We need a small air-driven angular gripper with two swinging jaws, for the machine builders who buy our handling modules. They pick up small metal and plastic parts, and they want the fingers to swing clear without another axis of travel. Expect about 800 a year. It's a premium component: long life comes before price.

At 6 bar, with the jaws parallel, each jaw must close with 9.18 Nm. It has to hold 2.2 kg by friction alone, 30 mm in front of the housing, at a friction coefficient of 0.1 and a safety factor of 2. Parts aren't always centred, so one jaw may take the whole grip. At rest each jaw must bear 11 Nm of tilt across its swing and a 180 N pull along the gripper. Each jaw opens at least 18 degrees and closes at least 1 degree past parallel, in 0.03 s each way with light fingers. If the air fails, keep at least 2.4 Nm of closing moment, both jaws together. Closed and without fingers it must fit in 70 x 70 x 90 mm and weigh under 700 g. Air is filtered, 4 to 8 bar; surroundings are dry, 0 to 80 °C, and IP20 will do.

It bolts to our existing adapter plate: four M5 screws on 36 x 46 mm, with 8 mm centring sleeves at two of them, 36 mm apart. The plate's two air outlets are 30 mm apart, 21.5 mm off centre, sealed by 4 x 1.5 O-rings. Some customers will want M5 hose fittings instead. Fingers bolt on with two M5 screws 11 mm apart. Leave a way to sense both end positions without brackets, and keep the type marking readable. We have CNC mills and lathes, grinding, honing and an assembly room, with suppliers for castings, mouldings, sheet metal, springs, heat treatment, coatings and standard parts.

---

**From the held part back to the piston**

I start at the part. Weighing 2.2 kg, it pulls with 21.6 N. With a safety factor of 2 and two faces at a friction coefficient of 0.1, each finger must press with 216 N. If the pivots lie 10 mm inside the housing's front, the part sits 40 mm from them, and 9.18 Nm gives 230 N. The moment and the payload agree, with little to spare.

Both jaws together need 18.36 Nm. A drive of constant ratio is the simple answer. The jaws swing 22 degrees, or 0.384 rad, so 8.3 mm of stroke gives a summed lever of 21.6 mm. With 842 N on the rod that makes 18.2 Nm before any friction, which is too little. A constant lever of 29.5 mm would do, but takes 11.3 mm of stroke and about a third more air.

A toggle puts its leverage where the grip is. The rod carries two pins, 4.5 mm each side of the axis. A link of 14 mm joins each to a jaw's tail, 7 mm inward and 9 mm behind the pivot. Drawing the rod back straightens the links and spreads the tails. The stroke is 8.29 mm, and the summed lever is 29.5 mm with the jaws parallel but only 16.3 mm fully open. I accept that, because users make their fingers to grip near parallel. At the closed stop the links are still 18 degrees from dead centre, so they cannot lock.

The piston has a 40 mm bore and a 10 mm rod. Closing air acts on π/4 × (40² − 10²) = 1,178 mm², or 707 N at 6 bar. The springs add 135 N, and 842 N × 29.5 mm is 24.8 Nm before friction. I need 74% of it at the jaws. A 32 mm bore would give 435 N, and with the same springs only 16.8 Nm. A 50 mm bore would break into the air drillings, whose places the adapter fixes. So 40 mm it is, in a 60 mm square body.

**A grip without air**

Compression springs round the rod push the piston toward closed. One spring of 2.5 mm wire at the required rate would have about 5.5 coils, 13.8 mm solid, in 16.2 mm of room when open. That leaves 2.4 mm, where EN 13906-1 asks for about 3.3 mm at this duty. Two nested springs, of 2.25 and 1.7 mm wire, leave 3.8 and 5.2 mm. They are wound in opposite hands, and seats in piston and bushing keep them apart.

They give 7.3 N/mm together: 135 N at parallel, or 4.0 Nm before friction, and 187 N fully open. At 4 bar the opening air gives 503 N, so the jaws still reach their open stop.

**When one jaw grips alone**

The links' side forces normally cancel in the rod's head. An off-centre part upsets that. At 9.18 Nm on one jaw, its link works on a 10.95 mm arm and carries 838 N, of which 778 N pushes the head sideways. Left to the rod, this would act 11 mm in front of a guide bushing only 8.9 mm long and load its front edge with about 1,740 N. A longer bushing would lengthen the gripper.

Instead the head becomes a crosshead, 17.95 mm wide, sliding in an 18 mm groove in each cheek of the front housing. It can move 0.025 mm each way. The rod's 0.04 mm play in the bushing would let it sway about 0.07 mm, so the grooves bear first. On roughly 50 mm² of flank, 778 N is 16 MPa. A full stall on one jaw at 6 bar gives 842 × 13/5.2 = 2,100 N without friction, or 42 MPa; with friction I estimate 1,340 N. At 8 bar, near the closed stop, it is 1,069 × 13.3/4.3 = 3,300 N without friction, or 66 MPa.

Each jaw turns on a 6 mm hardened pin held in both cheeks. Plain bearings suit the short swing, and a needle bearing 10 mm across would leave only 0.5 mm of wall in the 5.5 mm between pivot and housing side. The pins also take tilt. The jaws are 15.9 mm wide in a 16 mm slot, so the cheeks catch them only if wear or overload lets them lean further.

**Two housings and what goes in them**

I split the body at the mouth of the cylinder, so the bore can be honed and the linkage fitted from the front. Both halves are milled from 7075-T6 bar and hard anodised. At 800 a year casting tools are hard to repay, and a casting would still need nearly all this machining. A phosphor bronze bushing closes the cylinder, guides the rod and centres the halves on each other; a 3 mm dowel sets their angle.

The bore widens to 42 mm past the end of the seal's track. The closing port enters there, so the piston seal never crosses a port edge. The piston is turned from stainless 303, because its spring pocket leaves thin sections and stainless needs no coating in damp air.

Jaws, links and rod are 16MnCr5, machined soft and case-hardened: hard where they slide, tough inside. The pivot pins are 100Cr6, hardened through. Link pins are bought 5 mm dowels. Screws, seals, sleeves and plugs are catalogue items, and all rubber is nitrile.

Each air port has two inlets, one in the mounting face and one M5 thread in the side. As delivered, air comes through the adapter and plugs shut the side threads. For hoses, the plugs come out and M3 set screws with thread sealant close the base. The 2.5 mm passages must pass 10.4 cm³ in 0.03 s, a mean of about 71 m/s, a fifth of the speed of sound.

There are no cables. Two M5 x 0.5 threads in the lower cheek take switches, each facing a 15 degree ramp on the crosshead, so screwing a switch in or out moves its switching point. An anodised aluminium label, cut by laser, is bonded in a shallow pocket on the opposite side.

**Building it and taking it apart**

Rod, links and jaws are pinned together on a fixture and enter the fork from the front. The pivot pins go in from above, down to a shoulder, and set screws lock them. The bushing slides over the rod from behind, then the springs and the piston. A fixture holds the springs down while the piston screw is tightened. The cylinder goes over the piston, and four M5 screws from the front close it. Plugs, sleeves, base O-rings and label come last. Once its set screw is out, a drift through a 3.3 mm hole drives each pivot pin back out. The links' pins need no clips, because the cheeks trap them.

**Check against the request**

- Closing moment, 9.18 Nm per jaw at 6 bar: 12.4 Nm before friction and about 10.2 Nm estimated after it, with the jaws parallel. To be tested. Fully open, I expect only about 6 Nm per jaw.
- Payload: 2.3 kg at 30 mm, if that moment is confirmed. With the part 60 mm out it falls to 1.3 kg.
- One jaw alone: the guides' 66 MPa is far below the cheeks' yield, about 500; what their anodised flanks bear in sliding has to be worked out, and wear is to be tested.
- Long life: not shown. I must ask for a cycle count, then work out joint wear and spring fatigue.
- Tilt of 11 Nm: met by calculation, about 50 MPa in the jaw at its finger holes, against a core yield near 600. The pivot pin's play is used up at about half the lean that would bring the jaw to the cheeks, so the pin takes the tilt. Spread linearly along the jaw's bore, that is about 47 MPa at its ends. The 180 N pull is small beside the pivot's working load of about 1,050 N, and puts 180/(2 × 6 × 7.5) = 2 MPa on the cheeks: met.
- Swing: 20 degrees open and 2 past parallel, against 18 and 1: met.
- 0.03 s each way: to be tested. Heavy fingers will need throttles.
- Grip without air: about 2.7 Nm estimated against 2.4 with the jaws parallel, to be tested. Fully open, 3.0 Nm before friction may leave less; if the 2.4 counts there, which I must ask, the springs must be stiffer. It will not hold 2.2 kg by friction; that needs a pressure-holding valve.
- Size: 63.3 x 60 x 82.4 mm closed, plugs and centring sleeves included, within 70 x 70 x 90: met. Open, the tips spread to about 82.5 mm.
- Mass: 620 g against 700, met.
- Air from 4 to 8 bar: the springs are overcome at 4 bar; leakage at 8 bar is to be tested.
- 0 to 80 °C: within nitrile's usual −30 to 100 °C; grease and seal life are to be tested.
- IP20: met for solid objects, as jaws and crosshead stop a 12.5 mm ball at most 9 mm deep in the jaw slot. The test finger can touch these moving parts, so the host machine must guard them. The slot is open, so chips and dust can reach the greased joints.
- Adapter, hose and finger connections: M5 at 36 x 46, sleeves at 36, air at 30 and fingers at 11 mm, met, but hose users must add the two M3 set screws themselves. The finger screws' heads stand 1 mm proud of the jaws.
- End sensing and marking: both have their places; the switching points are to be tested.
- 800 a year: the processes suit it. Cost: not costed. Hardened, ground and honed parts make this a dear gripper, which the request allows.

design.py (build123d, millimetres) builds the pieces and their assembly, and ends with product, the parts list, where each made piece names the folder of its shop programs. Its other words: bodies: what moves as one, the first standing still; joins: how the copies of a body hold; joints: a tree, each at 0 in the pose drawn; stops: copies that meet at the end of a range; loops: pins that close a linkage; springs: their two ends; order: each copy with the way it comes from, and how far; show: about six seconds of the product at work; stands: false if it is held, hung or bolted down; mounted: what a wall, door or bench holds; yearly: how many are made in a year; spec: the ratings, loads, sizes and flows of such a product; drives: what moves each axis; tools: tool points with their payload.

FILE: design.py
"""Pneumatic two-finger angular gripper, size 60: one piston, a guided toggle, two swinging jaws and grip-keeping springs."""

from math import asin, cos, degrees, pi, radians, sin, sqrt, tan

from build123d import *


# Housings: z runs from the mounting face to the jaw tips, x from jaw to jaw, y toward the label
WIDTH = 60
CORNER = 5.5
EDGE = 0.3
LEAD = 0.3
CYLINDER_LENGTH = 28
FLANGE = 8
FORK_LENGTH = 28
FORK_THICK = 34.5
SLOT = 16
WEB = 3
CHEEK_EDGE = 0.4
CHEEK_CORNER = 0.8
LABEL_LENGTH, LABEL_WIDTH, LABEL_AT = 44.5, 11.5, 10.5
LABEL_POCKET, LABEL_THICK, LABEL_PLAY = 0.8, 0.5, 0.15

# Threads and screws, ISO 261 and ISO 4762
M5, M5_CORE, M5_CLEAR, M5_PITCH, M5_FINE = 5, 4.2, 5.5, 0.8, 0.5
M4, M4_CORE, M4_PITCH, M3, M3_CORE = 4, 3.3, 0.7, 3, 2.5
DRILL_POINT = 140
SCREW_HEAD, SCREW_HEAD_HIGH, SCREW_KEY, SCREW_EDGE = 8.5, 5, 4, 0.4
SCREW_LENGTH, SCREW_TIP, SOCKET = 12, 0.6, 2.75
SCREW_PITCH = (33, 48)
SCREW_BORE, SCREW_SINK = 10, 5.2
SCREW_THREAD, SCREW_DRILL = 10.5, 12
DOWEL, DOWEL_LENGTH, DOWEL_AT = 3, 8, (25, 12.5)  # ISO 2338, clocks the fork on the cylinder
DOWEL_HOLE, DOWEL_DRILL = 3.02, 5  # a slip fit, shut in by two blind holes

# Mounting face
MOUNT_PITCH, MOUNT_THREAD, MOUNT_DRILL = (36, 46), 10, 11.5  # four M5 to the adapter plate
SLEEVE, SLEEVE_BORE, SLEEVE_LENGTH, SLEEVE_SEAT = 8, 5.3, 4, 2.2  # centring sleeves 8 h6 in 8 H7 seats

# Air: port A opens, port B closes; each has an M5 side thread and a hose-free connection in the mounting face.
# One inlet of each is shut. This gripper is fed hose-free, so the plugs sit in the side threads.
PORTS = {"A": (15, 6), "B": (-15, 23)}  # y, z
PORT_THREAD, PORT_DRILL = 6.5, 10
PASSAGE, PASSAGE_DEPTH = 2.5, 19.5
DIRECT_X, DIRECT_THREAD = -21.5, 4.4  # takes an ISO 4026 M3 x 3 once a hose replaces the side plug
DIRECT_RING, CORD = 4, 1.5  # O-ring 4 x 1.5
DIRECT_SEAT, DIRECT_RECESS = 6.8, 1.2  # grips the ring by its rim until the adapter plate squeezes it
PLUG_HEAD, PLUG_HIGH, PLUG_KEY, PLUG_EDGE, PLUG_SINK = 8, 2.5, 2.5, 0.2, 0.4
PLUG_SHANK = 5.5
PLUG_RING, PLUG_RING_THICK, PLUG_GAP = 7.6, 0.5, 0.4

# Jaws: x outward and y toward the tip, from the pivot
PIVOT_X, PIVOT_Z = 24.5, 46
OPEN, PAST = 20, 2  # degrees each side of parallel
JAW_WIDTH = SLOT - 0.1
JAW_BACK = WIDTH / 2 - PIVOT_X
JAW_THICK, JAW_TIP, JAW_HEEL = 6.5, 34.5, 12
JAW_SEAT = JAW_BACK - JAW_THICK
JAW_EDGE, TIP_RADIUS, HEEL_RADIUS = 0.5, 0.8, 1.2
FINGER_HOLES, FINGER_BORE = (15, 26), 9.5  # ISO 4762 M5 screws hold the user's fingers on the inner face
FINGER_EDGE, FINGER_SEAT_EDGE = 0.2, 0.5
FINGER_SINK, ROOT = 4, 0.5  # depth of their counterbores; radius of inside corners in hardened steel
TAIL, EAR = (-7, -9), 4.5  # the link pin in the jaw's tail, and the radius round a link pin
JAW_KNEE, JAW_ROOT, BLEND = 3, 6, 3.5  # the lever runs into the finger
CLEVIS, CLEVIS_SLANT, CLEVIS_FLOOR = 6.3, 40, 4.6
PIVOT, PIVOT_PROUD = 6, 0.25
PIVOT_LENGTH, PIVOT_TIP, PIVOT_TAPER = 33.5, 1, 15  # its tapered tip leads through cheek and jaw to a shoulder in the lower cheek
PIVOT_PIN, JAW_BORE = 6.006, 6.04  # 6 m5: lightly pressed into both cheeks (6 H7), running in the honed jaw
PIVOT_DRILL, UNREAMED, KNOCK_OUT = 5.8, 0.5, 3.3  # the shoulder's hole, and one under it for a drift
PIVOT_FLOOR = FORK_THICK / 2 + PIVOT_PROUD - PIVOT_LENGTH
LOCK_Y = -(FORK_THICK + SLOT) / 4  # a set screw in the lower cheek keeps each pivot pin on its shoulder
LOCK_LENGTH, LOCK_KEY, LOCK_EDGE, LOCK_TIP = 6, 2, 0.5, 1  # ISO 4027 M4 x 6
LOCK_THREAD, LOCK_DRILL = 8.5, 10
LOCK_ROOT, LOCK_GROOVE = 5.2, 2  # the groove in the pin that takes its cone point
LOCK_AT = LOCK_Y - PIVOT_FLOOR

# Toggle
LINK, LINK_WIDTH, LINK_THICK = 14, 8, 6
PIN, PIN_EDGE = 5.008, 0.5  # ISO 8734, the middle of 5 m6; the cheeks trap all four endwise
PIN_LENGTH, HEAD_PIN_LENGTH = 14, 18  # in the jaws, and in the crosshead
PIN_SEAT, LINK_EYE = 5.025, 5.05  # honed to the bought pin: a slip fit in the clevises, running in the links
PIN_DRILL, PIN_FLOOR, PIN_VENT = 4.75, -7.25, 2  # the crosshead's pins stand in blind holes, vented for air and a drift
HEAD_PIN_X, HEAD_THICK, NECK = 4.5, 22, 11
HEAD_BACK, HEAD_FLOOR, HEAD_FRONT = 9.5, 7, 6  # shoulder, clevis floor and front face, from the pins
NECK_END, FLANK_START, NECK_BLEND = 5.8, 4, 4.2  # behind the pins, and the radius between them
HEAD_CONE, HEAD_ROUND = 15, 30  # the head's back is a cone, which leads it into its guide

# The crosshead slides in a groove in each cheek. When one jaw grips alone, the grooves' flanks take the toggle's side thrust
# where it acts: 780 N at the rated moment and 1340 N stalled at 6 bar, on 51 mm2. Rod, bushing and piston stay free of it.
GUIDE, GUIDE_PLAY = 18, 0.05  # the play comes off the ground crosshead, and exceeds what both widths scatter
GUIDE_HIGH, GUIDE_END = 22.5, 8.3  # over both grooves' floors; they run out in an arc about this place in the fork

# Two switches M5 x 0.5 each look up at a ramp on the crosshead, so that screwing one in or out moves its switching point.
# "Open" sees the front ramp, and can be set to come on from 14 to 20 degrees. "Closed" sees the rear ramp, between the pins' vents,
# and can be set to come on from 3 degrees to parallel. Each stays on to its own stop. Both lock nuts have room for a ring spanner.
SWITCH_SEATS = ((-4.5, 52), (0, 42))  # x, z of "open" and "closed"
RAMP, RAMP_ANGLE = 4, 15
REAR_RAMP, REAR_RAMP_AT = 9.5, 0.5  # it starts just ahead of the pins and runs out through the cone


def tail_pin(angle):
    """x and z of a jaw's link pin, with the jaw opened by angle from parallel."""
    c, s = cos(radians(angle)), sin(radians(angle))
    return PIVOT_X + TAIL[0] * c + TAIL[1] * s, PIVOT_Z - TAIL[0] * s + TAIL[1] * c


def head_pin(angle):
    """z of the crosshead's pins at that jaw angle."""
    x, z = tail_pin(angle)
    return z + sqrt(LINK**2 - (x - HEAD_PIN_X) ** 2)


def link_slope(angle):
    """Degrees that a link lacks to dead centre at that jaw angle."""
    return degrees(asin((head_pin(angle) - tail_pin(angle)[1]) / LINK))


STROKE = round(head_pin(OPEN) - head_pin(-PAST), 2)

# Cylinder and piston: the piston's z runs from its closed stop
BORE, FLOOR, BORE_END = 40, 3, 20  # the seal's track ends short of port B
MOUTH, BORE_LEAD, LEAD_ANGLE = 42, 1.3, 30  # port B enters the mouth, which the free seal passes without touching
MOUTH_AT = BORE_END + (MOUTH - BORE) / 2 / tan(radians(LEAD_ANGLE))
PISTON, PISTON_RIM, PISTON_LENGTH = BORE - 0.4, 10, 11  # the rod carries it clear of the bore, which only the seal touches
STOP_HIGH, SKIRT, SKIRT_HIGH = 0.4, 37, 3.5  # lets the air of port A under the piston
SEAL_ROOT, SEAL_AT, SEAL_GROOVE, SEAL_WIDTH = 31, 5, 3.5, 3.25  # compact piston seal 40 x 31 x 3.25
SEAL_FOOT, SEAL_WAIST, SEAL_CROWN, SEAL_SQUEEZE = 1.2, 1.6, 2.6, 0.55
HUB, SPRING_SEAT, PISTON_SEAT_AT = 17, 28.2, 2
PISTON_BORE, PISTON_SINK, ROD_PILOT = 10.5, 6.3, 2.5
WASHER, WASHER_THICK = 10, 1
ROD, ROD_PLAY = 10, 0.04  # the short bushing lets the crosshead sway 0.07 each way, so that the grooves bear first
ROD_START = FLOOR + PISTON_LENGTH - ROD_PILOT
ROD_PINS = round(head_pin(-PAST) - ROD_START, 2)
ROD_SHOULDER = ROD_PINS - HEAD_BACK
ROD_RELIEF, RELIEF_WIDTH, RELIEF_RADIUS, ROD_LEAD = 9.3, 1.6, 0.8, 1  # a rounded grinding relief
ROD_THREAD, ROD_DRILL = 10.2, 12

# Guide bushing: z runs from the joint between the housings
SPIGOT, SPIGOT_PLAY = 4.4, 0.04
COLLAR, COLLAR_SEAT, COLLAR_PLAY = 45, 1.5, 0.1  # centres it in the fork; the housings close on each other
NOSE, NOSE_HOLE, NOSE_SEAT = 31.5, 32, 3.2  # its face bears on the cheeks, which back the springs and the open stop
RING, RING_ROOT, RING_AT, RING_GROOVE = 39.5, 39.6, -3.4, 2  # O-ring 39.5 x 1.5
ROD_SEAL, ROD_SEAL_AT, ROD_SEAL_GROOVE, ROD_SEAL_WIDTH = 14, -4.2, 3.2, 2.8  # lip seal 10 x 14 x 2.8
LIP_SPREAD, LIP_EDGE, LIP_HEEL = 0.5, 0.4, 0.2
BUSHING_SEAT_AT = 1.5
OPEN_STOP = FLOOR + PISTON_LENGTH + STROKE - CYLINDER_LENGTH

# Two nested springs, ends ground, shot-peened: together 7.3 N/mm, 135 N with the jaws parallel and 187 N with them open.
# The wire works between 515 and 765 MPa. Open, they are 3.8 and 5.2 short of solid, where EN 13906-1 asks for 3.4.
# The seats centre the outer one by its outside and the inner one by its bore, and keep them apart.
SPRINGS = {"Outer spring": (2.25, 27.5, 3.5), "Inner spring": (1.7, 21, 4.5)}  # wire, outside diameter, active coils
FREE_LENGTH = 42
SPRING_LENGTH = CYLINDER_LENGTH + BUSHING_SEAT_AT - FLOOR - PISTON_SEAT_AT

SCREWS = [(x * SCREW_PITCH[0] / 2, y * SCREW_PITCH[1] / 2) for x, y in ((1, 1), (-1, 1), (-1, -1), (1, -1))]
MOUNTS = [(x * MOUNT_PITCH[0] / 2, y * MOUNT_PITCH[1] / 2) for x, y in ((1, 1), (-1, 1), (-1, -1), (1, -1))]
SLEEVES = MOUNTS[2:]
DOWN = (Align.CENTER, Align.CENTER, Align.MAX)
UP = (Align.CENTER, Align.CENTER, Align.MIN)


def point(d):
    """Length of a drill's point."""
    return d / 2 / tan(radians(DRILL_POINT / 2))


def facing(origin, way):
    """A place on a face that looks this way; holes go in against it."""
    return Plane(origin, z_dir=way).location


def hole(d, depth, lead=0.0, pointed=False):
    """Cuts a hole at the current locations, with a lead-in chamfer and the drill's point if asked."""
    Cylinder(d / 2, depth, align=DOWN, mode=Mode.SUBTRACT)
    if lead:
        Cone(d / 2, d / 2 + lead, lead, align=DOWN, mode=Mode.SUBTRACT)
    if pointed:
        with Locations((0, 0, -depth)):
            Cone(0, d / 2, point(d), align=DOWN, mode=Mode.SUBTRACT)


def half_section(corners):
    """The sketch of a turned piece, from (diameter, z) corners."""
    with BuildSketch(Plane.XZ) as section:
        with BuildLine():
            Polyline([(d / 2, z) for d, z in corners], close=True)
        make_face()
    return section.sketch


def clevis_section(depth):
    """The slot for a link, seen along its floor; it opens toward +y."""
    with BuildSketch() as slot:
        Rectangle(CLEVIS, depth, align=(Align.CENTER, Align.MIN))
        fillet(slot.vertices().group_by(Axis.Y)[0], ROOT)
    return slot.sketch


def housing_outline():
    with BuildSketch() as outline:
        Rectangle(WIDTH, WIDTH)
        chamfer(outline.vertices(), CORNER)
    return outline.sketch


def make_cylinder_housing():
    with BuildPart() as housing:
        extrude(housing_outline(), CYLINDER_LENGTH)
        ends = housing.edges().group_by(Axis.Z)
        chamfer(ends[0] + ends[-1], EDGE)
        # Blind bore; one cone leads the piston seal into it, and one the bushing's O-ring into the mouth
        rim = MOUTH + 2 * BORE_LEAD * tan(radians(LEAD_ANGLE))
        revolve(half_section([
            (0, FLOOR), (BORE, FLOOR), (BORE, BORE_END), (MOUTH, MOUTH_AT),
            (MOUTH, CYLINDER_LENGTH - BORE_LEAD), (rim, CYLINDER_LENGTH), (0, CYLINDER_LENGTH)]), Axis.Z, mode=Mode.SUBTRACT)
        with Locations((0, 0, CYLINDER_LENGTH)):
            with Locations(SCREWS):
                hole(M5, SCREW_THREAD, LEAD)
                hole(M5_CORE, SCREW_DRILL, pointed=True)
            with Locations(DOWEL_AT):
                hole(DOWEL_HOLE, DOWEL_DRILL, LEAD, pointed=True)
        # Mounting face
        with Locations([facing((x, y, 0), (0, 0, -1)) for x, y in MOUNTS]):
            hole(M5, MOUNT_THREAD, LEAD)
            hole(M5_CORE, MOUNT_DRILL, pointed=True)
        with Locations([facing((x, y, 0), (0, 0, -1)) for x, y in SLEEVES]):
            hole(SLEEVE, SLEEVE_SEAT, LEAD)
        for y, z in PORTS.values():
            with Locations(facing((-WIDTH / 2, y, z), (-1, 0, 0))):
                hole(M5, PORT_THREAD, LEAD)
                hole(M5_CORE, PORT_DRILL, pointed=True)
                hole(PASSAGE, PASSAGE_DEPTH)
            with Locations(facing((DIRECT_X, y, 0), (0, 0, -1))):
                hole(DIRECT_SEAT, DIRECT_RECESS)
                hole(M3, DIRECT_THREAD)
                hole(M3_CORE, z)
        with BuildSketch(Plane.XZ.offset(-WIDTH / 2)):
            with Locations((0, LABEL_AT)):
                SlotOverall(LABEL_LENGTH, LABEL_WIDTH)
        extrude(amount=LABEL_POCKET, mode=Mode.SUBTRACT)
    return housing.part


def guide_mouth():
    """The lead-in of the crosshead's grooves, on the cheeks' front faces."""
    with BuildSketch(Plane.XY.offset(FORK_LENGTH)) as mouth:
        RectangleRounded(GUIDE + 2 * LEAD, GUIDE_HIGH + 2 * LEAD, 1 + LEAD)
    return mouth.sketch


def make_fork_housing():
    with BuildPart() as fork:
        extrude(housing_outline(), FLANGE)
        chamfer(fork.edges().group_by(Axis.Z)[0], EDGE)
        with Locations((0, 0, FLANGE)):
            Box(WIDTH, FORK_THICK, FORK_LENGTH - FLANGE, align=UP)
        with Locations((0, 0, WEB)):
            Box(WIDTH, SLOT, FORK_LENGTH, align=UP, mode=Mode.SUBTRACT)
        chamfer(fork.edges().group_by(Axis.Z)[-1].filter_by(Axis.Y), CHEEK_CORNER)
        # Bevels along the cheeks' front edges; the inner ones lead the jaws in
        with BuildSketch(Plane.YZ):
            with Locations([(side * y / 2, FORK_LENGTH) for side in (1, -1) for y in (SLOT, FORK_THICK)]):
                RegularPolygon(CHEEK_EDGE, 4)
        extrude(amount=WIDTH / 2, both=True, mode=Mode.SUBTRACT)
        # Guide grooves for the crosshead
        with BuildSketch(Plane.YZ):
            with Locations((0, GUIDE_END + FORK_LENGTH / 2)):
                SlotCenterToCenter(FORK_LENGTH, GUIDE_HIGH, rotation=90)
        extrude(amount=GUIDE / 2, both=True, mode=Mode.SUBTRACT)
        extrude(guide_mouth(), -1, taper=45, mode=Mode.SUBTRACT)
        with Locations([(x, y, FLANGE) for x, y in SCREWS]):
            hole(SCREW_BORE, SCREW_SINK)
            hole(M5_CLEAR, FLANGE)
        # Seat of the guide bushing, and the dowel's hole
        with Locations(facing((0, 0, 0), (0, 0, -1))):
            hole(COLLAR, COLLAR_SEAT, LEAD)
            hole(NOSE_HOLE, NOSE_SEAT)
        with Locations(facing((*DOWEL_AT, 0), (0, 0, -1))):
            hole(DOWEL_HOLE, DOWEL_DRILL, LEAD, pointed=True)
        with Locations([facing((x, FORK_THICK / 2, PIVOT_Z - CYLINDER_LENGTH), (0, 1, 0)) for x in (PIVOT_X, -PIVOT_X)]):
            hole(PIVOT, PIVOT_LENGTH - PIVOT_PROUD - UNREAMED, LEAD)
            hole(PIVOT_DRILL, PIVOT_LENGTH - PIVOT_PROUD)
            hole(KNOCK_OUT, FORK_THICK)
        # Threads of the pivots' set screws and of the switches
        with Locations([(x, LOCK_Y, FORK_LENGTH) for x in (PIVOT_X, -PIVOT_X)]):
            hole(M4, LOCK_THREAD, LEAD)
        with Locations([facing((x, -FORK_THICK / 2, z - CYLINDER_LENGTH), (0, -1, 0)) for x, z in SWITCH_SEATS]):
            hole(M5, FORK_THICK / 2, LEAD)
    return fork.part


def jaw_outline(hollow=BLEND):
    """Straight back, finger, lever and the round tail that takes the link pin."""
    tail, heel = Vector(TAIL), Vector(JAW_BACK, -JAW_HEEL)
    reach = heel - tail
    touch = tail + (reach.normalized() * EAR).rotate(Axis.Z, degrees(asin(EAR / reach.length)) - 90)
    inner = TAIL[0] - EAR
    with BuildSketch() as outline:
        with BuildLine():
            Polyline(touch, heel, (JAW_BACK, JAW_TIP), (JAW_SEAT, JAW_TIP), (JAW_SEAT, JAW_ROOT), (inner, JAW_KNEE), (inner, TAIL[1]))
            RadiusArc((inner, TAIL[1]), touch, -EAR)
        make_face()
        fillet(outline.vertices().group_by(Axis.Y)[-1], TIP_RADIUS)
        for corner, radius in ((heel, HEEL_RADIUS), ((JAW_SEAT, JAW_ROOT), hollow), ((inner, JAW_KNEE), BLEND)):
            fillet(outline.vertices().sort_by_distance(Vector(corner))[0], radius)
    return outline.sketch


def make_jaw():
    with BuildPart() as jaw:
        extrude(jaw_outline(), JAW_WIDTH / 2, dir=(0, 0, 1), both=True)
        sides = jaw.edges().group_by(Axis.Z)
        chamfer(sides[0] + sides[-1], JAW_EDGE)
        for side in (1, -1):
            with Locations(facing((0, 0, side * JAW_WIDTH / 2), (0, 0, side))):
                hole(JAW_BORE, JAW_WIDTH, LEAD)
            with Locations(facing((*TAIL, side * JAW_WIDTH / 2), (0, 0, side))):
                hole(PIN_SEAT, JAW_WIDTH, LEAD)
        # Clevis for the link; its floor slants away from the pivot
        floor = Location(TAIL, CLEVIS_SLANT) * Plane((CLEVIS_FLOOR, 0, 0), x_dir=(0, 0, 1), z_dir=(0, -1, 0)).location
        extrude(floor * clevis_section(CLEVIS_FLOOR + 2 * EAR), JAW_TIP / 2, both=True, mode=Mode.SUBTRACT)
        with Locations([facing((JAW_BACK, y, 0), (1, 0, 0)) for y in FINGER_HOLES]):
            hole(FINGER_BORE, FINGER_SINK)
        floors = jaw.edges(Select.LAST).filter_by(GeomType.CIRCLE).group_by(Axis.X)[0]
        fillet(floors, ROOT)
        with Locations([facing((JAW_BACK, y, 0), (1, 0, 0)) for y in FINGER_HOLES]):
            hole(FINGER_BORE, FINGER_EDGE, FINGER_EDGE)
        with Locations([facing((JAW_SEAT, y, 0), (-1, 0, 0)) for y in FINGER_HOLES]):
            hole(M5_CLEAR, JAW_THICK, FINGER_SEAT_EDGE)
    return jaw.part


def make_pivot_pin():
    with BuildPart() as pin:
        revolve(half_section([
            (0, 0), (PIVOT_PIN - 2 * PIVOT_TIP * tan(radians(PIVOT_TAPER)), 0), (PIVOT_PIN, PIVOT_TIP),
            (PIVOT_PIN, PIVOT_LENGTH - LEAD), (PIVOT_PIN - 2 * LEAD, PIVOT_LENGTH), (0, PIVOT_LENGTH)]), Axis.Z)
        with BuildSketch(Plane.XY.offset(LOCK_AT)):
            Circle(PIVOT)
            Circle(LOCK_ROOT / 2, mode=Mode.SUBTRACT)
        extrude(amount=LOCK_GROOVE / 2, both=True, mode=Mode.SUBTRACT)
    return pin.part


def link_outline():
    with BuildSketch() as outline:
        with Locations((LINK / 2, 0)):
            SlotCenterToCenter(LINK, LINK_WIDTH)
    return outline.sketch


def make_toggle_link():
    with BuildPart() as link:
        extrude(link_outline(), LINK_THICK / 2, both=True)
        with Locations((0, 0), (LINK, 0)):
            Hole(LINK_EYE / 2)
        sides = link.edges().group_by(Axis.Z)
        chamfer(sides[0] + sides[-1], LEAD)
    return link.part


def crosshead_outline(width=GUIDE - GUIDE_PLAY):
    """The T of the rod's head, in x and z; its flanks run in the guide grooves."""
    half = [(NECK / 2, 0), (NECK / 2, ROD_PINS - NECK_END), (width / 2, ROD_PINS - FLANK_START), (width / 2, ROD_PINS + HEAD_FRONT)]
    with BuildSketch() as outline:
        with BuildLine():
            Polyline(half + [(-x, z) for x, z in reversed(half)], close=True)
        make_face()
        corners = outline.vertices().group_by(Axis.Y)
        fillet(corners[2] + corners[3], ROOT)
        fillet(outline.vertices().group_by(Axis.Y)[1], NECK_BLEND)
    return outline.sketch


def make_piston_rod():
    d, relief, front = ROD - ROD_PLAY, ROD_SHOULDER - RELIEF_WIDTH, ROD_PINS + HEAD_FRONT
    with BuildPart() as rod:
        revolve(half_section([
            (0, 0), (d - 2 * ROD_LEAD * tan(radians(20)), 0), (d, ROD_LEAD), (d, relief),
            (ROD_RELIEF, relief + (d - ROD_RELIEF) / 2 / tan(radians(LEAD_ANGLE))), (ROD_RELIEF, ROD_SHOULDER), (HEAD_CONE, ROD_SHOULDER),
            (HEAD_ROUND, ROD_SHOULDER + (HEAD_ROUND - HEAD_CONE) / 2), (HEAD_ROUND, front), (0, front)]), Axis.Z)
        fillet(rod.edges().filter_by(GeomType.CIRCLE).filter_by_position(Axis.Z, ROD_SHOULDER - ROOT, ROD_SHOULDER + ROOT).sort_by(SortBy.RADIUS)[0], RELIEF_RADIUS)
        extrude(Plane.XZ * crosshead_outline(), HEAD_THICK / 2, both=True, mode=Mode.INTERSECT)
        extrude(Pos(0, 0, ROD_PINS - HEAD_FLOOR) * (Plane.YZ * clevis_section(HEAD_FLOOR + 2 * EAR)), HEAD_PIN_X + 2 * EAR, both=True, mode=Mode.SUBTRACT)
        with Locations([facing((x, HEAD_THICK / 2, ROD_PINS), (0, 1, 0)) for x in (HEAD_PIN_X, -HEAD_PIN_X)]):
            hole(PIN_SEAT, HEAD_THICK / 2 - PIN_FLOOR, LEAD)
            hole(PIN_DRILL, HEAD_THICK / 2 - PIN_FLOOR, pointed=True)
            hole(PIN_VENT, HEAD_THICK)
        # The ramps that the switches see
        with BuildSketch(Plane.YZ):
            with Locations(Location((-HEAD_THICK / 2, front - RAMP), -RAMP_ANGLE)):
                Rectangle(RAMP, 2 * RAMP, align=(Align.MAX, Align.MIN))
            with Locations(Location((-HEAD_THICK / 2, ROD_PINS + REAR_RAMP_AT), RAMP_ANGLE)):
                Rectangle(RAMP, REAR_RAMP, align=(Align.MAX, Align.MAX))
        extrude(amount=GUIDE, both=True, mode=Mode.SUBTRACT)
        with Locations(facing((0, 0, 0), (0, 0, -1))):
            hole(M5, ROD_THREAD, LEAD)
            hole(M5_CORE, ROD_DRILL, pointed=True)
    return rod.part


def make_piston():
    with BuildPart() as piston:
        revolve(half_section([
            (0, 0), (HUB, 0), (HUB + 2 * STOP_HIGH, STOP_HIGH), (SKIRT - 2 * EDGE, STOP_HIGH), (SKIRT, STOP_HIGH + EDGE), (SKIRT, SKIRT_HIGH),
            (PISTON - 2 * EDGE, SKIRT_HIGH), (PISTON, SKIRT_HIGH + EDGE), (PISTON, PISTON_RIM - EDGE), (PISTON - 2 * EDGE, PISTON_RIM),
            (HUB, PISTON_RIM), (HUB, PISTON_LENGTH), (0, PISTON_LENGTH)]), Axis.Z)
        with BuildSketch(Plane.XY.offset(SEAL_AT)):
            Circle(BORE / 2)
            Circle(SEAL_ROOT / 2, mode=Mode.SUBTRACT)
        extrude(amount=SEAL_GROOVE, mode=Mode.SUBTRACT)
        with BuildSketch(Plane.XY.offset(PISTON_SEAT_AT)):
            Circle(SPRING_SEAT / 2)
            Circle(HUB / 2, mode=Mode.SUBTRACT)
        extrude(amount=PISTON_LENGTH, mode=Mode.SUBTRACT)
        with Locations((0, 0, PISTON_LENGTH)):
            hole(ROD, ROD_PILOT, LEAD)
            hole(M5_CLEAR, PISTON_LENGTH)
        with Locations(facing((0, 0, 0), (0, 0, -1))):
            hole(PISTON_BORE, PISTON_SINK, LEAD)
    return piston.part


def make_guide_bushing():
    spigot, collar, face = MOUTH - SPIGOT_PLAY, COLLAR - SPIGOT_PLAY, COLLAR_SEAT - COLLAR_PLAY
    with BuildPart() as bushing:
        revolve(half_section([
            (0, OPEN_STOP), (HUB, OPEN_STOP), (HUB, -SPIGOT), (spigot - 2 * EDGE, -SPIGOT), (spigot, EDGE - SPIGOT), (spigot, COLLAR_PLAY),
            (collar, COLLAR_PLAY), (collar, face - EDGE), (collar - 2 * EDGE, face), (NOSE, face),
            (NOSE, NOSE_SEAT - EDGE), (NOSE - 2 * EDGE, NOSE_SEAT), (0, NOSE_SEAT)]), Axis.Z)
        with BuildSketch(Plane.XY.offset(RING_AT)):
            Circle(MOUTH / 2)
            Circle(RING_ROOT / 2, mode=Mode.SUBTRACT)
        extrude(amount=RING_GROOVE, mode=Mode.SUBTRACT)
        with BuildSketch(Plane.XY.offset(BUSHING_SEAT_AT)):
            Circle(SPRING_SEAT / 2)
            Circle(HUB / 2, mode=Mode.SUBTRACT)
        extrude(amount=OPEN_STOP - BUSHING_SEAT_AT, mode=Mode.SUBTRACT)
        with Locations((0, 0, NOSE_SEAT), facing((0, 0, OPEN_STOP), (0, 0, -1))):
            hole(ROD, NOSE_SEAT - OPEN_STOP, LEAD)
        with Locations((0, 0, ROD_SEAL_AT)):
            Cylinder(ROD_SEAL / 2, ROD_SEAL_GROOVE, align=UP, mode=Mode.SUBTRACT)
    return bushing.part


def coil_spring(name):
    wire, outer, _ = SPRINGS[name]
    with BuildPart() as spring:
        Cylinder(outer / 2, SPRING_LENGTH, align=UP)
        Hole(outer / 2 - wire)
    return spring.part


def make_outer_spring():
    return coil_spring("Outer spring")


def make_inner_spring():
    return coil_spring("Inner spring")


def make_label():
    with BuildPart() as label:
        with BuildSketch():
            SlotOverall(LABEL_LENGTH - 2 * LABEL_PLAY, LABEL_WIDTH - 2 * LABEL_PLAY)
        extrude(amount=LABEL_THICK)
    return label.part


# Bought pieces
def socket_screw(head, high, length, key, edge):
    with BuildPart() as screw:
        Cylinder(head / 2, high, align=UP)
        Cylinder(M5 / 2, length, align=DOWN)
        ends = screw.edges().filter_by(GeomType.CIRCLE).group_by(Axis.Z)
        chamfer(ends[0], SCREW_TIP)
        chamfer(screw.edges().group_by(Axis.Z)[-1], edge)
        with BuildSketch(Plane.XY.offset(high)):
            RegularPolygon(key / 2, 6, major_radius=False)
        extrude(amount=-SOCKET, mode=Mode.SUBTRACT)
    return screw.part


def make_cap_screw():
    return socket_screw(SCREW_HEAD, SCREW_HEAD_HIGH, SCREW_LENGTH, SCREW_KEY, SCREW_EDGE)


def make_port_plug():
    with BuildPart() as plug:
        add(socket_screw(PLUG_HEAD, PLUG_HIGH, PLUG_SHANK, PLUG_KEY, PLUG_EDGE))
        with Locations((0, 0, PLUG_HIGH)):
            Cone(0, PLUG_KEY / 2 + PLUG_SINK, PLUG_KEY / 2 + PLUG_SINK, align=DOWN, mode=Mode.SUBTRACT)
    return plug.part


def make_set_screw():
    with BuildPart() as screw:
        Cylinder(M4 / 2, LOCK_LENGTH, align=DOWN)
        chamfer(screw.edges().group_by(Axis.Z)[-1], LOCK_EDGE)
        chamfer(screw.edges().group_by(Axis.Z)[0], (M4 - LOCK_TIP) / 2)
        with BuildSketch():
            RegularPolygon(LOCK_KEY / 2, 6, major_radius=False)
        extrude(amount=-SOCKET, mode=Mode.SUBTRACT)
    return screw.part


def round_piece(outer, inner, length, edge=0.0):
    with BuildPart() as piece:
        Cylinder(outer / 2, length, align=UP)
        if edge:
            chamfer(piece.edges().filter_by(GeomType.CIRCLE), edge)
        if inner:
            Hole(inner / 2)
    return piece.part


def make_plug_ring():  # its steel core, which limits the squeeze, is drawn as one with the rubber
    return round_piece(PLUG_RING, M5, PLUG_RING_THICK)


def make_sealing_washer():  # the steel ring takes the clamp load, and the lip inside it seals; drawn as one ring
    return round_piece(WASHER, M5, WASHER_THICK)


def make_link_pin():
    return round_piece(PIN, 0, PIN_LENGTH, PIN_EDGE)


def make_crosshead_pin():
    return round_piece(PIN, 0, HEAD_PIN_LENGTH, PIN_EDGE)


def make_dowel():
    return round_piece(DOWEL, 0, DOWEL_LENGTH, LEAD)


def make_centring_sleeve():
    return round_piece(SLEEVE, SLEEVE_BORE, SLEEVE_LENGTH, LEAD)


def o_ring(bore):
    with BuildPart() as ring:
        Torus((bore + CORD) / 2, CORD / 2)
    return ring.part


def make_bushing_o_ring():
    return o_ring(RING)


def make_port_o_ring():
    return o_ring(DIRECT_RING)


def make_piston_seal():  # waisted section, drawn free: its crown presses on the bore
    foot, crown = SEAL_ROOT / 2, BORE / 2 + SEAL_SQUEEZE - SEAL_CROWN / 2
    with BuildPart() as seal:
        with BuildSketch(Plane.XZ):
            with Locations((foot, 0)):
                Rectangle(SEAL_FOOT, SEAL_WIDTH, align=(Align.MIN, Align.CENTER))
                Rectangle(crown - foot, SEAL_WAIST, align=(Align.MIN, Align.CENTER))
            with Locations((crown, 0)):
                Circle(SEAL_CROWN / 2)
        revolve(axis=Axis.Z)
    return seal.part


def make_rod_seal():  # U-cup, drawn free, lips toward the air
    with BuildPart() as seal:
        revolve(half_section([
            (ROD + LIP_HEEL, ROD_SEAL_WIDTH), (ROD - LIP_SPREAD, LIP_EDGE), (ROD + LIP_SPREAD, 0), ((ROD + ROD_SEAL) / 2, ROD_SEAL_WIDTH / 2),
            (ROD_SEAL - LIP_SPREAD, 0), (ROD_SEAL + LIP_SPREAD, LIP_EDGE), (ROD_SEAL - LIP_HEEL, ROD_SEAL_WIDTH)]), Axis.Z)
    return seal.part


HEIGHT = WIDTH / 2
GRIPPER = Location((0, 0, HEIGHT), (90, 0, 0))
SIDES = [Location((0, 0, HEIGHT), (180, 0, 0)), Location((0, 0, HEIGHT), (0, 0, 180))]  # right and left: x outward, y toward the tips
TURNED = Rot(180, 0, 0)
HEAD_AT, TAIL_AT = (HEAD_PIN_X, head_pin(-PAST)), tail_pin(-PAST)
PORT_FACES = [GRIPPER * facing((-WIDTH / 2, y, z), (-1, 0, 0)) for y, z in PORTS.values()]


def along(z, x=0.0, y=0.0):
    """A place in the housings' frame."""
    return GRIPPER * Pos(x, y, z)


def at(z, x=0.0, y=0.0):
    """The same as a point."""
    return [x, -z, HEIGHT + y]


if __name__ == "__main__":
    jaw, link, screw, pin = make_jaw(), make_toggle_link(), make_cap_screw(), make_link_pin()
    assembly = Compound(children=[
        along(0) * make_cylinder_housing(),  # Cylinder housing-1
        along(CYLINDER_LENGTH) * make_fork_housing(),  # Fork housing-1
        along(CYLINDER_LENGTH) * make_guide_bushing(),  # Guide bushing-1
        along(CYLINDER_LENGTH + RING_AT + RING_GROOVE / 2) * make_bushing_o_ring(),  # Bushing O-ring-1
        along(CYLINDER_LENGTH + ROD_SEAL_AT + ROD_SEAL_GROOVE - ROD_SEAL_WIDTH) * make_rod_seal(),  # Rod seal-1
        along(CYLINDER_LENGTH - DOWEL_LENGTH / 2, *DOWEL_AT) * make_dowel(),  # Dowel-1
        *[along(CYLINDER_LENGTH + FLANGE - SCREW_SINK, x, y) * screw for x, y in SCREWS],  # Housing screw
        along(FLOOR) * make_piston(),  # Piston-1
        along(FLOOR + SEAL_AT + SEAL_GROOVE / 2) * make_piston_seal(),  # Piston seal-1
        along(FLOOR + PISTON_SINK - WASHER_THICK) * make_sealing_washer(),  # Sealing washer-1
        along(FLOOR + PISTON_SINK - WASHER_THICK) * TURNED * screw,  # Piston screw-1
        along(FLOOR + PISTON_SEAT_AT) * make_outer_spring(),  # Outer spring-1
        along(FLOOR + PISTON_SEAT_AT) * make_inner_spring(),  # Inner spring-1
        along(ROD_START) * make_piston_rod(),  # Piston rod-1
        *[side * Location(HEAD_AT, -link_slope(-PAST)) * link for side in SIDES],  # Toggle link
        *[Pos(*at(HEAD_AT[1], x, PIN_FLOOR)) * make_crosshead_pin() for x in (HEAD_PIN_X, -HEAD_PIN_X)],  # Crosshead pin
        *[side * Pos(*TAIL_AT, -PIN_LENGTH / 2) * pin for side in SIDES],  # Link pin
        *[side * Location((PIVOT_X, PIVOT_Z), PAST) * jaw for side in SIDES],  # Jaw
        *[Pos(*at(PIVOT_Z, x, PIVOT_FLOOR)) * make_pivot_pin() for x in (PIVOT_X, -PIVOT_X)],  # Pivot pin
        *[along(PIVOT_Z + LOCK_ROOT / 2 + LOCK_LENGTH, x, LOCK_Y) * make_set_screw() for x in (PIVOT_X, -PIVOT_X)],  # Set screw
        *[face * Pos(0, 0, (PLUG_GAP - PLUG_RING_THICK) / 2) * make_plug_ring() for face in PORT_FACES],  # Plug ring
        *[face * Pos(0, 0, PLUG_GAP) * make_port_plug() for face in PORT_FACES],  # Port plug
        *[along(DIRECT_RECESS - CORD / 2, DIRECT_X, y) * make_port_o_ring() for y, z in PORTS.values()],  # Port O-ring
        *[along(SLEEVE_SEAT - SLEEVE_LENGTH, x, y) * make_centring_sleeve() for x, y in SLEEVES],  # Centring sleeve
        Pos(*at(LABEL_AT, 0, WIDTH / 2 - LABEL_POCKET)) * make_label(),  # Label-1
    ])

# Air, 4 to 8 bar from the host's 5/2 valve: A fills the room under the piston and opens, B fills the spring room and closes.
# With the jaws parallel the toggle has a lever of 29.5 mm for both jaws together: 707 N of air at 6 bar and 135 N of the springs
# make 24.8 Nm before seal and pin friction, and about 20.5 Nm at the jaws; fully open, the lever is 16.3 mm and gives 12 Nm.
# With both ports vented the springs close with about 2.7 Nm (rated 2.4). That is a reduced grip: to keep the full 2.2 kg
# by friction when the air fails, the host machine needs a pressure-holding valve.
# A double stroke fills about 29 cm3 and takes 0.03 s each way; heavy fingers need throttles on the ports.
# There is no electric part; the two optional switches have their seats in the lower cheek. The host machine guards the jaws.
JAW_MOMENT, JAW_TILT, JAW_PULL = 9.18, 11, 180  # ratings of one jaw: closing Nm, static Nm about x, static N along the piston
SIDE_THRUST = 1340  # N on the crosshead, stalled on one jaw at 6 bar
TILT_ARM = JAW_TIP - 1
CLOSING_AREA = pi / 4 * (BORE**2 - ROD**2)
SWING, LINK_SWING = OPEN + PAST, link_slope(OPEN) - link_slope(-PAST)
PARALLEL = round(head_pin(0) - head_pin(-PAST), 2)
FORWARD, BACK, ABOVE, BELOW, RIGHT, LEFT = [0, -1, 0], [0, 1, 0], [0, 0, 1], [0, 0, -1], [1, 0, 0], [-1, 0, 0]
HARD_ANODISED = "#b49c80 anodised aluminium"


def copies(name, count):
    return [f"{name}-{n + 1}" for n in range(count)]


product = {
    "name": "Pneumatic two-finger angular gripper, size 60",
    "yearly": 800,
    "pieces": {
        "Cylinder housing": {"folder": "cylinder_housing", "material": "aluminium 7075-T6", "finish": HARD_ANODISED},
        "Fork housing": {"folder": "fork_housing", "material": "aluminium 7075-T6", "finish": HARD_ANODISED},
        "Jaw": {"folder": "jaw", "material": "case-hardening steel 16MnCr5", "finish": "blackened steel"},
        "Pivot pin": {"folder": "pivot_pin", "material": "bearing steel 100Cr6", "finish": "blackened steel"},
        "Toggle link": {"folder": "toggle_link", "material": "case-hardening steel 16MnCr5", "finish": "blackened steel"},
        "Piston rod": {"folder": "piston_rod", "material": "case-hardening steel 16MnCr5", "finish": "steel"},
        "Piston": {"folder": "piston", "material": "stainless steel 303", "finish": "stainless steel"},
        "Guide bushing": {"folder": "guide_bushing", "material": "phosphor bronze", "finish": "bronze"},
        "Outer spring": {"folder": "outer_spring", "material": "spring steel", "finish": "steel"},
        "Inner spring": {"folder": "inner_spring", "material": "spring steel", "finish": "steel"},
        "Label": {"folder": "label", "material": "aluminium 5052-H32", "finish": "#0f74f0 anodised aluminium"},
        "Housing screw": {"bought": "ISO4762 M5x12", "finish": "blackened steel"},
        "Piston screw": {"bought": "ISO4762 M5x12", "finish": "blackened steel"},
        "Set screw": {"bought": "cone-point set screw ISO 4027 M4 x 6", "material": "alloy steel 42CrMo4", "finish": "blackened steel", "grams": 0.4,
                      "threads": [{"male": True, "d": M4, "pitch": M4_PITCH, "from": [0, 0, 0], "to": [0, 0, (M4 - LOCK_TIP) / 2 - LOCK_LENGTH]}]},
        "Dowel": {"bought": "ISO2338 3x8"},
        "Link pin": {"bought": "hardened dowel pin ISO 8734 5 m6 x 14", "material": "bearing steel 100Cr6", "finish": "steel", "grams": 2.1},
        "Crosshead pin": {"bought": "hardened dowel pin ISO 8734 5 m6 x 18", "material": "bearing steel 100Cr6", "finish": "steel", "grams": 2.7},
        "Centring sleeve": {"bought": "centring sleeve 8 h6 x 5.3 x 4", "material": "steel C45", "finish": "steel", "grams": 0.9},
        "Sealing washer": {"bought": "bonded sealing washer M5, steel with NBR lip", "material": "mild steel S235", "finish": "zinc steel", "grams": 0.4},
        "Port plug": {"bought": "blanking plug M5 with hexagon socket, nickel-plated brass", "material": "brass C360", "finish": "nickel", "grams": 1.6,
                      "threads": [{"male": True, "d": M5, "pitch": M5_PITCH, "from": [0, 0, 0], "to": [0, 0, -PLUG_SHANK]}]},
        "Plug ring": {"bought": "flat sealing ring M5, NBR on a steel core", "material": "rubber NBR", "finish": "black rubber", "grams": 0.07},
        "Piston seal": {"bought": "double-acting pneumatic piston seal 40 x 31 x 3.25, NBR", "material": "rubber NBR", "finish": "black rubber", "grams": 1.8},
        "Rod seal": {"bought": "pneumatic rod lip seal 10 x 14 x 2.8, NBR", "material": "rubber NBR", "finish": "black rubber", "grams": 0.2},
        "Bushing O-ring": {"bought": "ORING 39.5x1.5", "material": "rubber NBR"},
        "Port O-ring": {"bought": "ORING 4x1.5", "material": "rubber NBR"},
    },
    "bodies": {
        "housing": ["Cylinder housing-1", "Fork housing-1"],
        "piston": ["Piston-1", "Piston seal-1", "Sealing washer-1", "Piston screw-1", "Piston rod-1", "Crosshead pin-1", "Crosshead pin-2"],
        "right link": ["Toggle link-1"],
        "left link": ["Toggle link-2"],
        "right jaw": ["Jaw-1", "Link pin-1"],
        "left jaw": ["Jaw-2", "Link pin-2"],
    },
    "joins": [
        *[[pin, "Fork housing-1", "press"] for pin in copies("Pivot pin", 2)],
        *[[sleeve, "Cylinder housing-1", "rests"] for sleeve in copies("Centring sleeve", 2)],  # a push fit that the adapter plate traps
        *[[ring, "Cylinder housing-1", "press"] for ring in copies("Port O-ring", 2)],  # pushed in by hand and gripped by the rim
        ["Label-1", "Cylinder housing-1", "glue"],
        ["Piston screw-1", "Piston rod-1", "glue"],
        *[[screw, "Cylinder housing-1", "glue"] for screw in copies("Housing screw", 4)],
        *[[screw, "Fork housing-1", "glue"] for screw in copies("Set screw", 2)],
    ],
    "joints": [  # 0 is the closed stop, 2 degrees past parallel; positive opens
        {"name": "piston", "type": "slide", "on": "housing", "moves": "piston", "at": at(CYLINDER_LENGTH), "axis": FORWARD, "range": [0, STROKE]},
        {"name": "right jaw", "type": "hinge", "on": "housing", "moves": "right jaw", "at": at(PIVOT_Z, PIVOT_X), "axis": ABOVE, "range": [0, SWING]},
        {"name": "left jaw", "type": "hinge", "on": "housing", "moves": "left jaw", "at": at(PIVOT_Z, -PIVOT_X), "axis": BELOW, "range": [0, SWING]},
        {"name": "right link", "type": "hinge", "on": "piston", "moves": "right link", "at": at(HEAD_AT[1], HEAD_AT[0]), "axis": ABOVE, "range": [0, LINK_SWING]},
        {"name": "left link", "type": "hinge", "on": "piston", "moves": "left link", "at": at(HEAD_AT[1], -HEAD_AT[0]), "axis": BELOW, "range": [0, LINK_SWING]},
    ],
    "loops": [
        {"between": ["right link", "right jaw"], "at": at(TAIL_AT[1], TAIL_AT[0]), "axis": ABOVE},
        {"between": ["left link", "left jaw"], "at": at(TAIL_AT[1], -TAIL_AT[0]), "axis": ABOVE},
    ],
    "stops": [
        {"joint": "piston", "at": 0, "between": ["Piston-1", "Cylinder housing-1"]},
        {"joint": "piston", "at": STROKE, "between": ["Piston-1", "Guide bushing-1"]},
    ],
    "springs": [{"copy": f"{name}-1", "from": ["piston", at(FLOOR + PISTON_SEAT_AT)], "to": ["housing", at(CYLINDER_LENGTH + BUSHING_SEAT_AT)]} for name in SPRINGS],
    # Closing force at 6 and at 8 bar; the rated stroke takes 0.03 s
    "drives": [{"joint": "piston", "by": ["Cylinder housing-1", "Piston-1"], "rated": round(0.6 * CLOSING_AREA), "peak": round(0.8 * CLOSING_AREA), "speed": round(STROKE / 0.03), "brake": False}],
    "tools": [{"on": "Jaw-1", "at": at(PIVOT_Z + sum(FINGER_HOLES) / 2), "payload_kg": 2.2}],
    "order": [
        {"group": "linkage", "steps": [
            {"put": ["Piston rod-1"]},
            {"put": copies("Toggle link", 2), "from": FORWARD, "travel": 20},
            {"put": copies("Crosshead pin", 2), "from": ABOVE, "travel": 25},
            {"put": ["Jaw-1"], "from": RIGHT, "travel": 20},
            {"put": ["Jaw-2"], "from": LEFT, "travel": 20},
            {"put": copies("Link pin", 2), "from": ABOVE, "travel": 20},  # greased; they stand on the fixture until the cheeks trap them
        ]},
        {"group": "bushing", "steps": [
            {"put": ["Guide bushing-1"]},
            {"put": ["Rod seal-1"], "from": BACK, "travel": 10},
            {"put": ["Bushing O-ring-1"], "from": BACK, "travel": 10},
        ]},
        {"group": "piston", "steps": [
            {"put": ["Piston-1"]},
            {"put": ["Piston seal-1"], "from": BACK, "travel": 15},
        ]},
        {"put": ["Fork housing-1"]},
        {"put": ["@linkage"], "from": FORWARD, "travel": 50},
        {"put": copies("Pivot pin", 2), "from": ABOVE, "travel": 50},
        {"put": copies("Set screw", 2), "from": FORWARD, "travel": 35},
        {"put": ["@bushing"], "from": BACK, "travel": 25},
        {"put": ["Inner spring-1"], "from": BACK, "travel": 25},
        {"put": ["Outer spring-1"], "from": BACK, "travel": 25},
        {"put": ["@piston"], "from": BACK, "travel": 20},  # a fixture holds the springs down until the screw is tight
        {"group": "sealed screw", "steps": [{"put": ["Piston screw-1"]}, {"put": ["Sealing washer-1"], "from": FORWARD, "travel": 15}]},
        {"put": ["@sealed screw"], "from": BACK, "travel": 25},
        {"group": "cylinder", "steps": [
            {"put": ["Cylinder housing-1"]},
            {"put": ["Dowel-1"], "from": FORWARD, "travel": 10},
        ]},
        {"put": ["@cylinder"], "from": BACK, "travel": 35},
        {"put": copies("Housing screw", 4), "from": FORWARD, "travel": 65},
        *[step for port, plug, ring in zip(PORTS, copies("Port plug", 2), copies("Plug ring", 2)) for step in (
            {"group": f"plug {port}", "steps": [{"put": [plug]}, {"put": [ring], "from": RIGHT, "travel": 8}]},
            {"put": [f"@plug {port}"], "from": LEFT, "travel": 15},
        )],
        {"put": copies("Centring sleeve", 2), "from": BACK, "travel": 10},
        {"put": copies("Port O-ring", 2), "from": BACK, "travel": 10},
        {"put": ["Label-1"], "from": ABOVE, "travel": 10},
    ],
    "show": [
        {"move": {"piston": STROKE}, "seconds": 1},
        {"move": {"piston": PARALLEL}, "seconds": 1},
        {"move": {"piston": PARALLEL}, "seconds": 1},
        {"move": {"piston": STROKE}, "seconds": 0.8},
        {"move": {"piston": 0}, "seconds": 0.8},
        {"move": {"piston": STROKE}, "seconds": 0.7},
        {"move": {"piston": 0}, "seconds": 0.7},
    ],
    "stands": False,
    "mounted": ["Cylinder housing-1"],
    "spec": {
        "grams": 620,
        "ip": 20,
        "mates": [["Cylinder housing-1", "M5"]],
        "work": [{"drive": "piston", "by": "fluid", "out": "right jaw", "travel": SWING, "newtons": 2 * JAW_MOMENT * 1000, "rated": round(0.6 * CLOSING_AREA)}],
        "loads": [
            {"in": "Cylinder housing-1", "bar": 8},
            *[{"joint": f"{side} jaw", "newton_metres": JAW_MOMENT} for side in ("right", "left")],
            {"on": "Piston rod-1", "newtons": SIDE_THRUST, "way": LEFT, "at": at(HEAD_AT[1], HEAD_AT[0])},
            *[{"on": jaw, "newtons": JAW_PULL, "way": FORWARD} for jaw in copies("Jaw", 2)],
            {"on": "Jaw-1", "newtons": round(JAW_TILT * 1000 / TILT_ARM), "way": BELOW, "at": at(PIVOT_Z + TILT_ARM, PIVOT_X + 1)},
        ],
        "flows": [  # each ends in its closed room, and the air leaves by the port that it came in by
            {"of": "air", "bar": 8, "in": at(2, DIRECT_X, PORTS["A"][0]), "out": at(PORTS["A"][1], 0, (SKIRT + BORE) / 4), "bore": 2},
            {"of": "air", "bar": 8, "in": at(2, DIRECT_X, PORTS["B"][0]), "out": at(PORTS["B"][1], 0, (SKIRT + BORE) / 4), "bore": 2},
        ],
    },
}
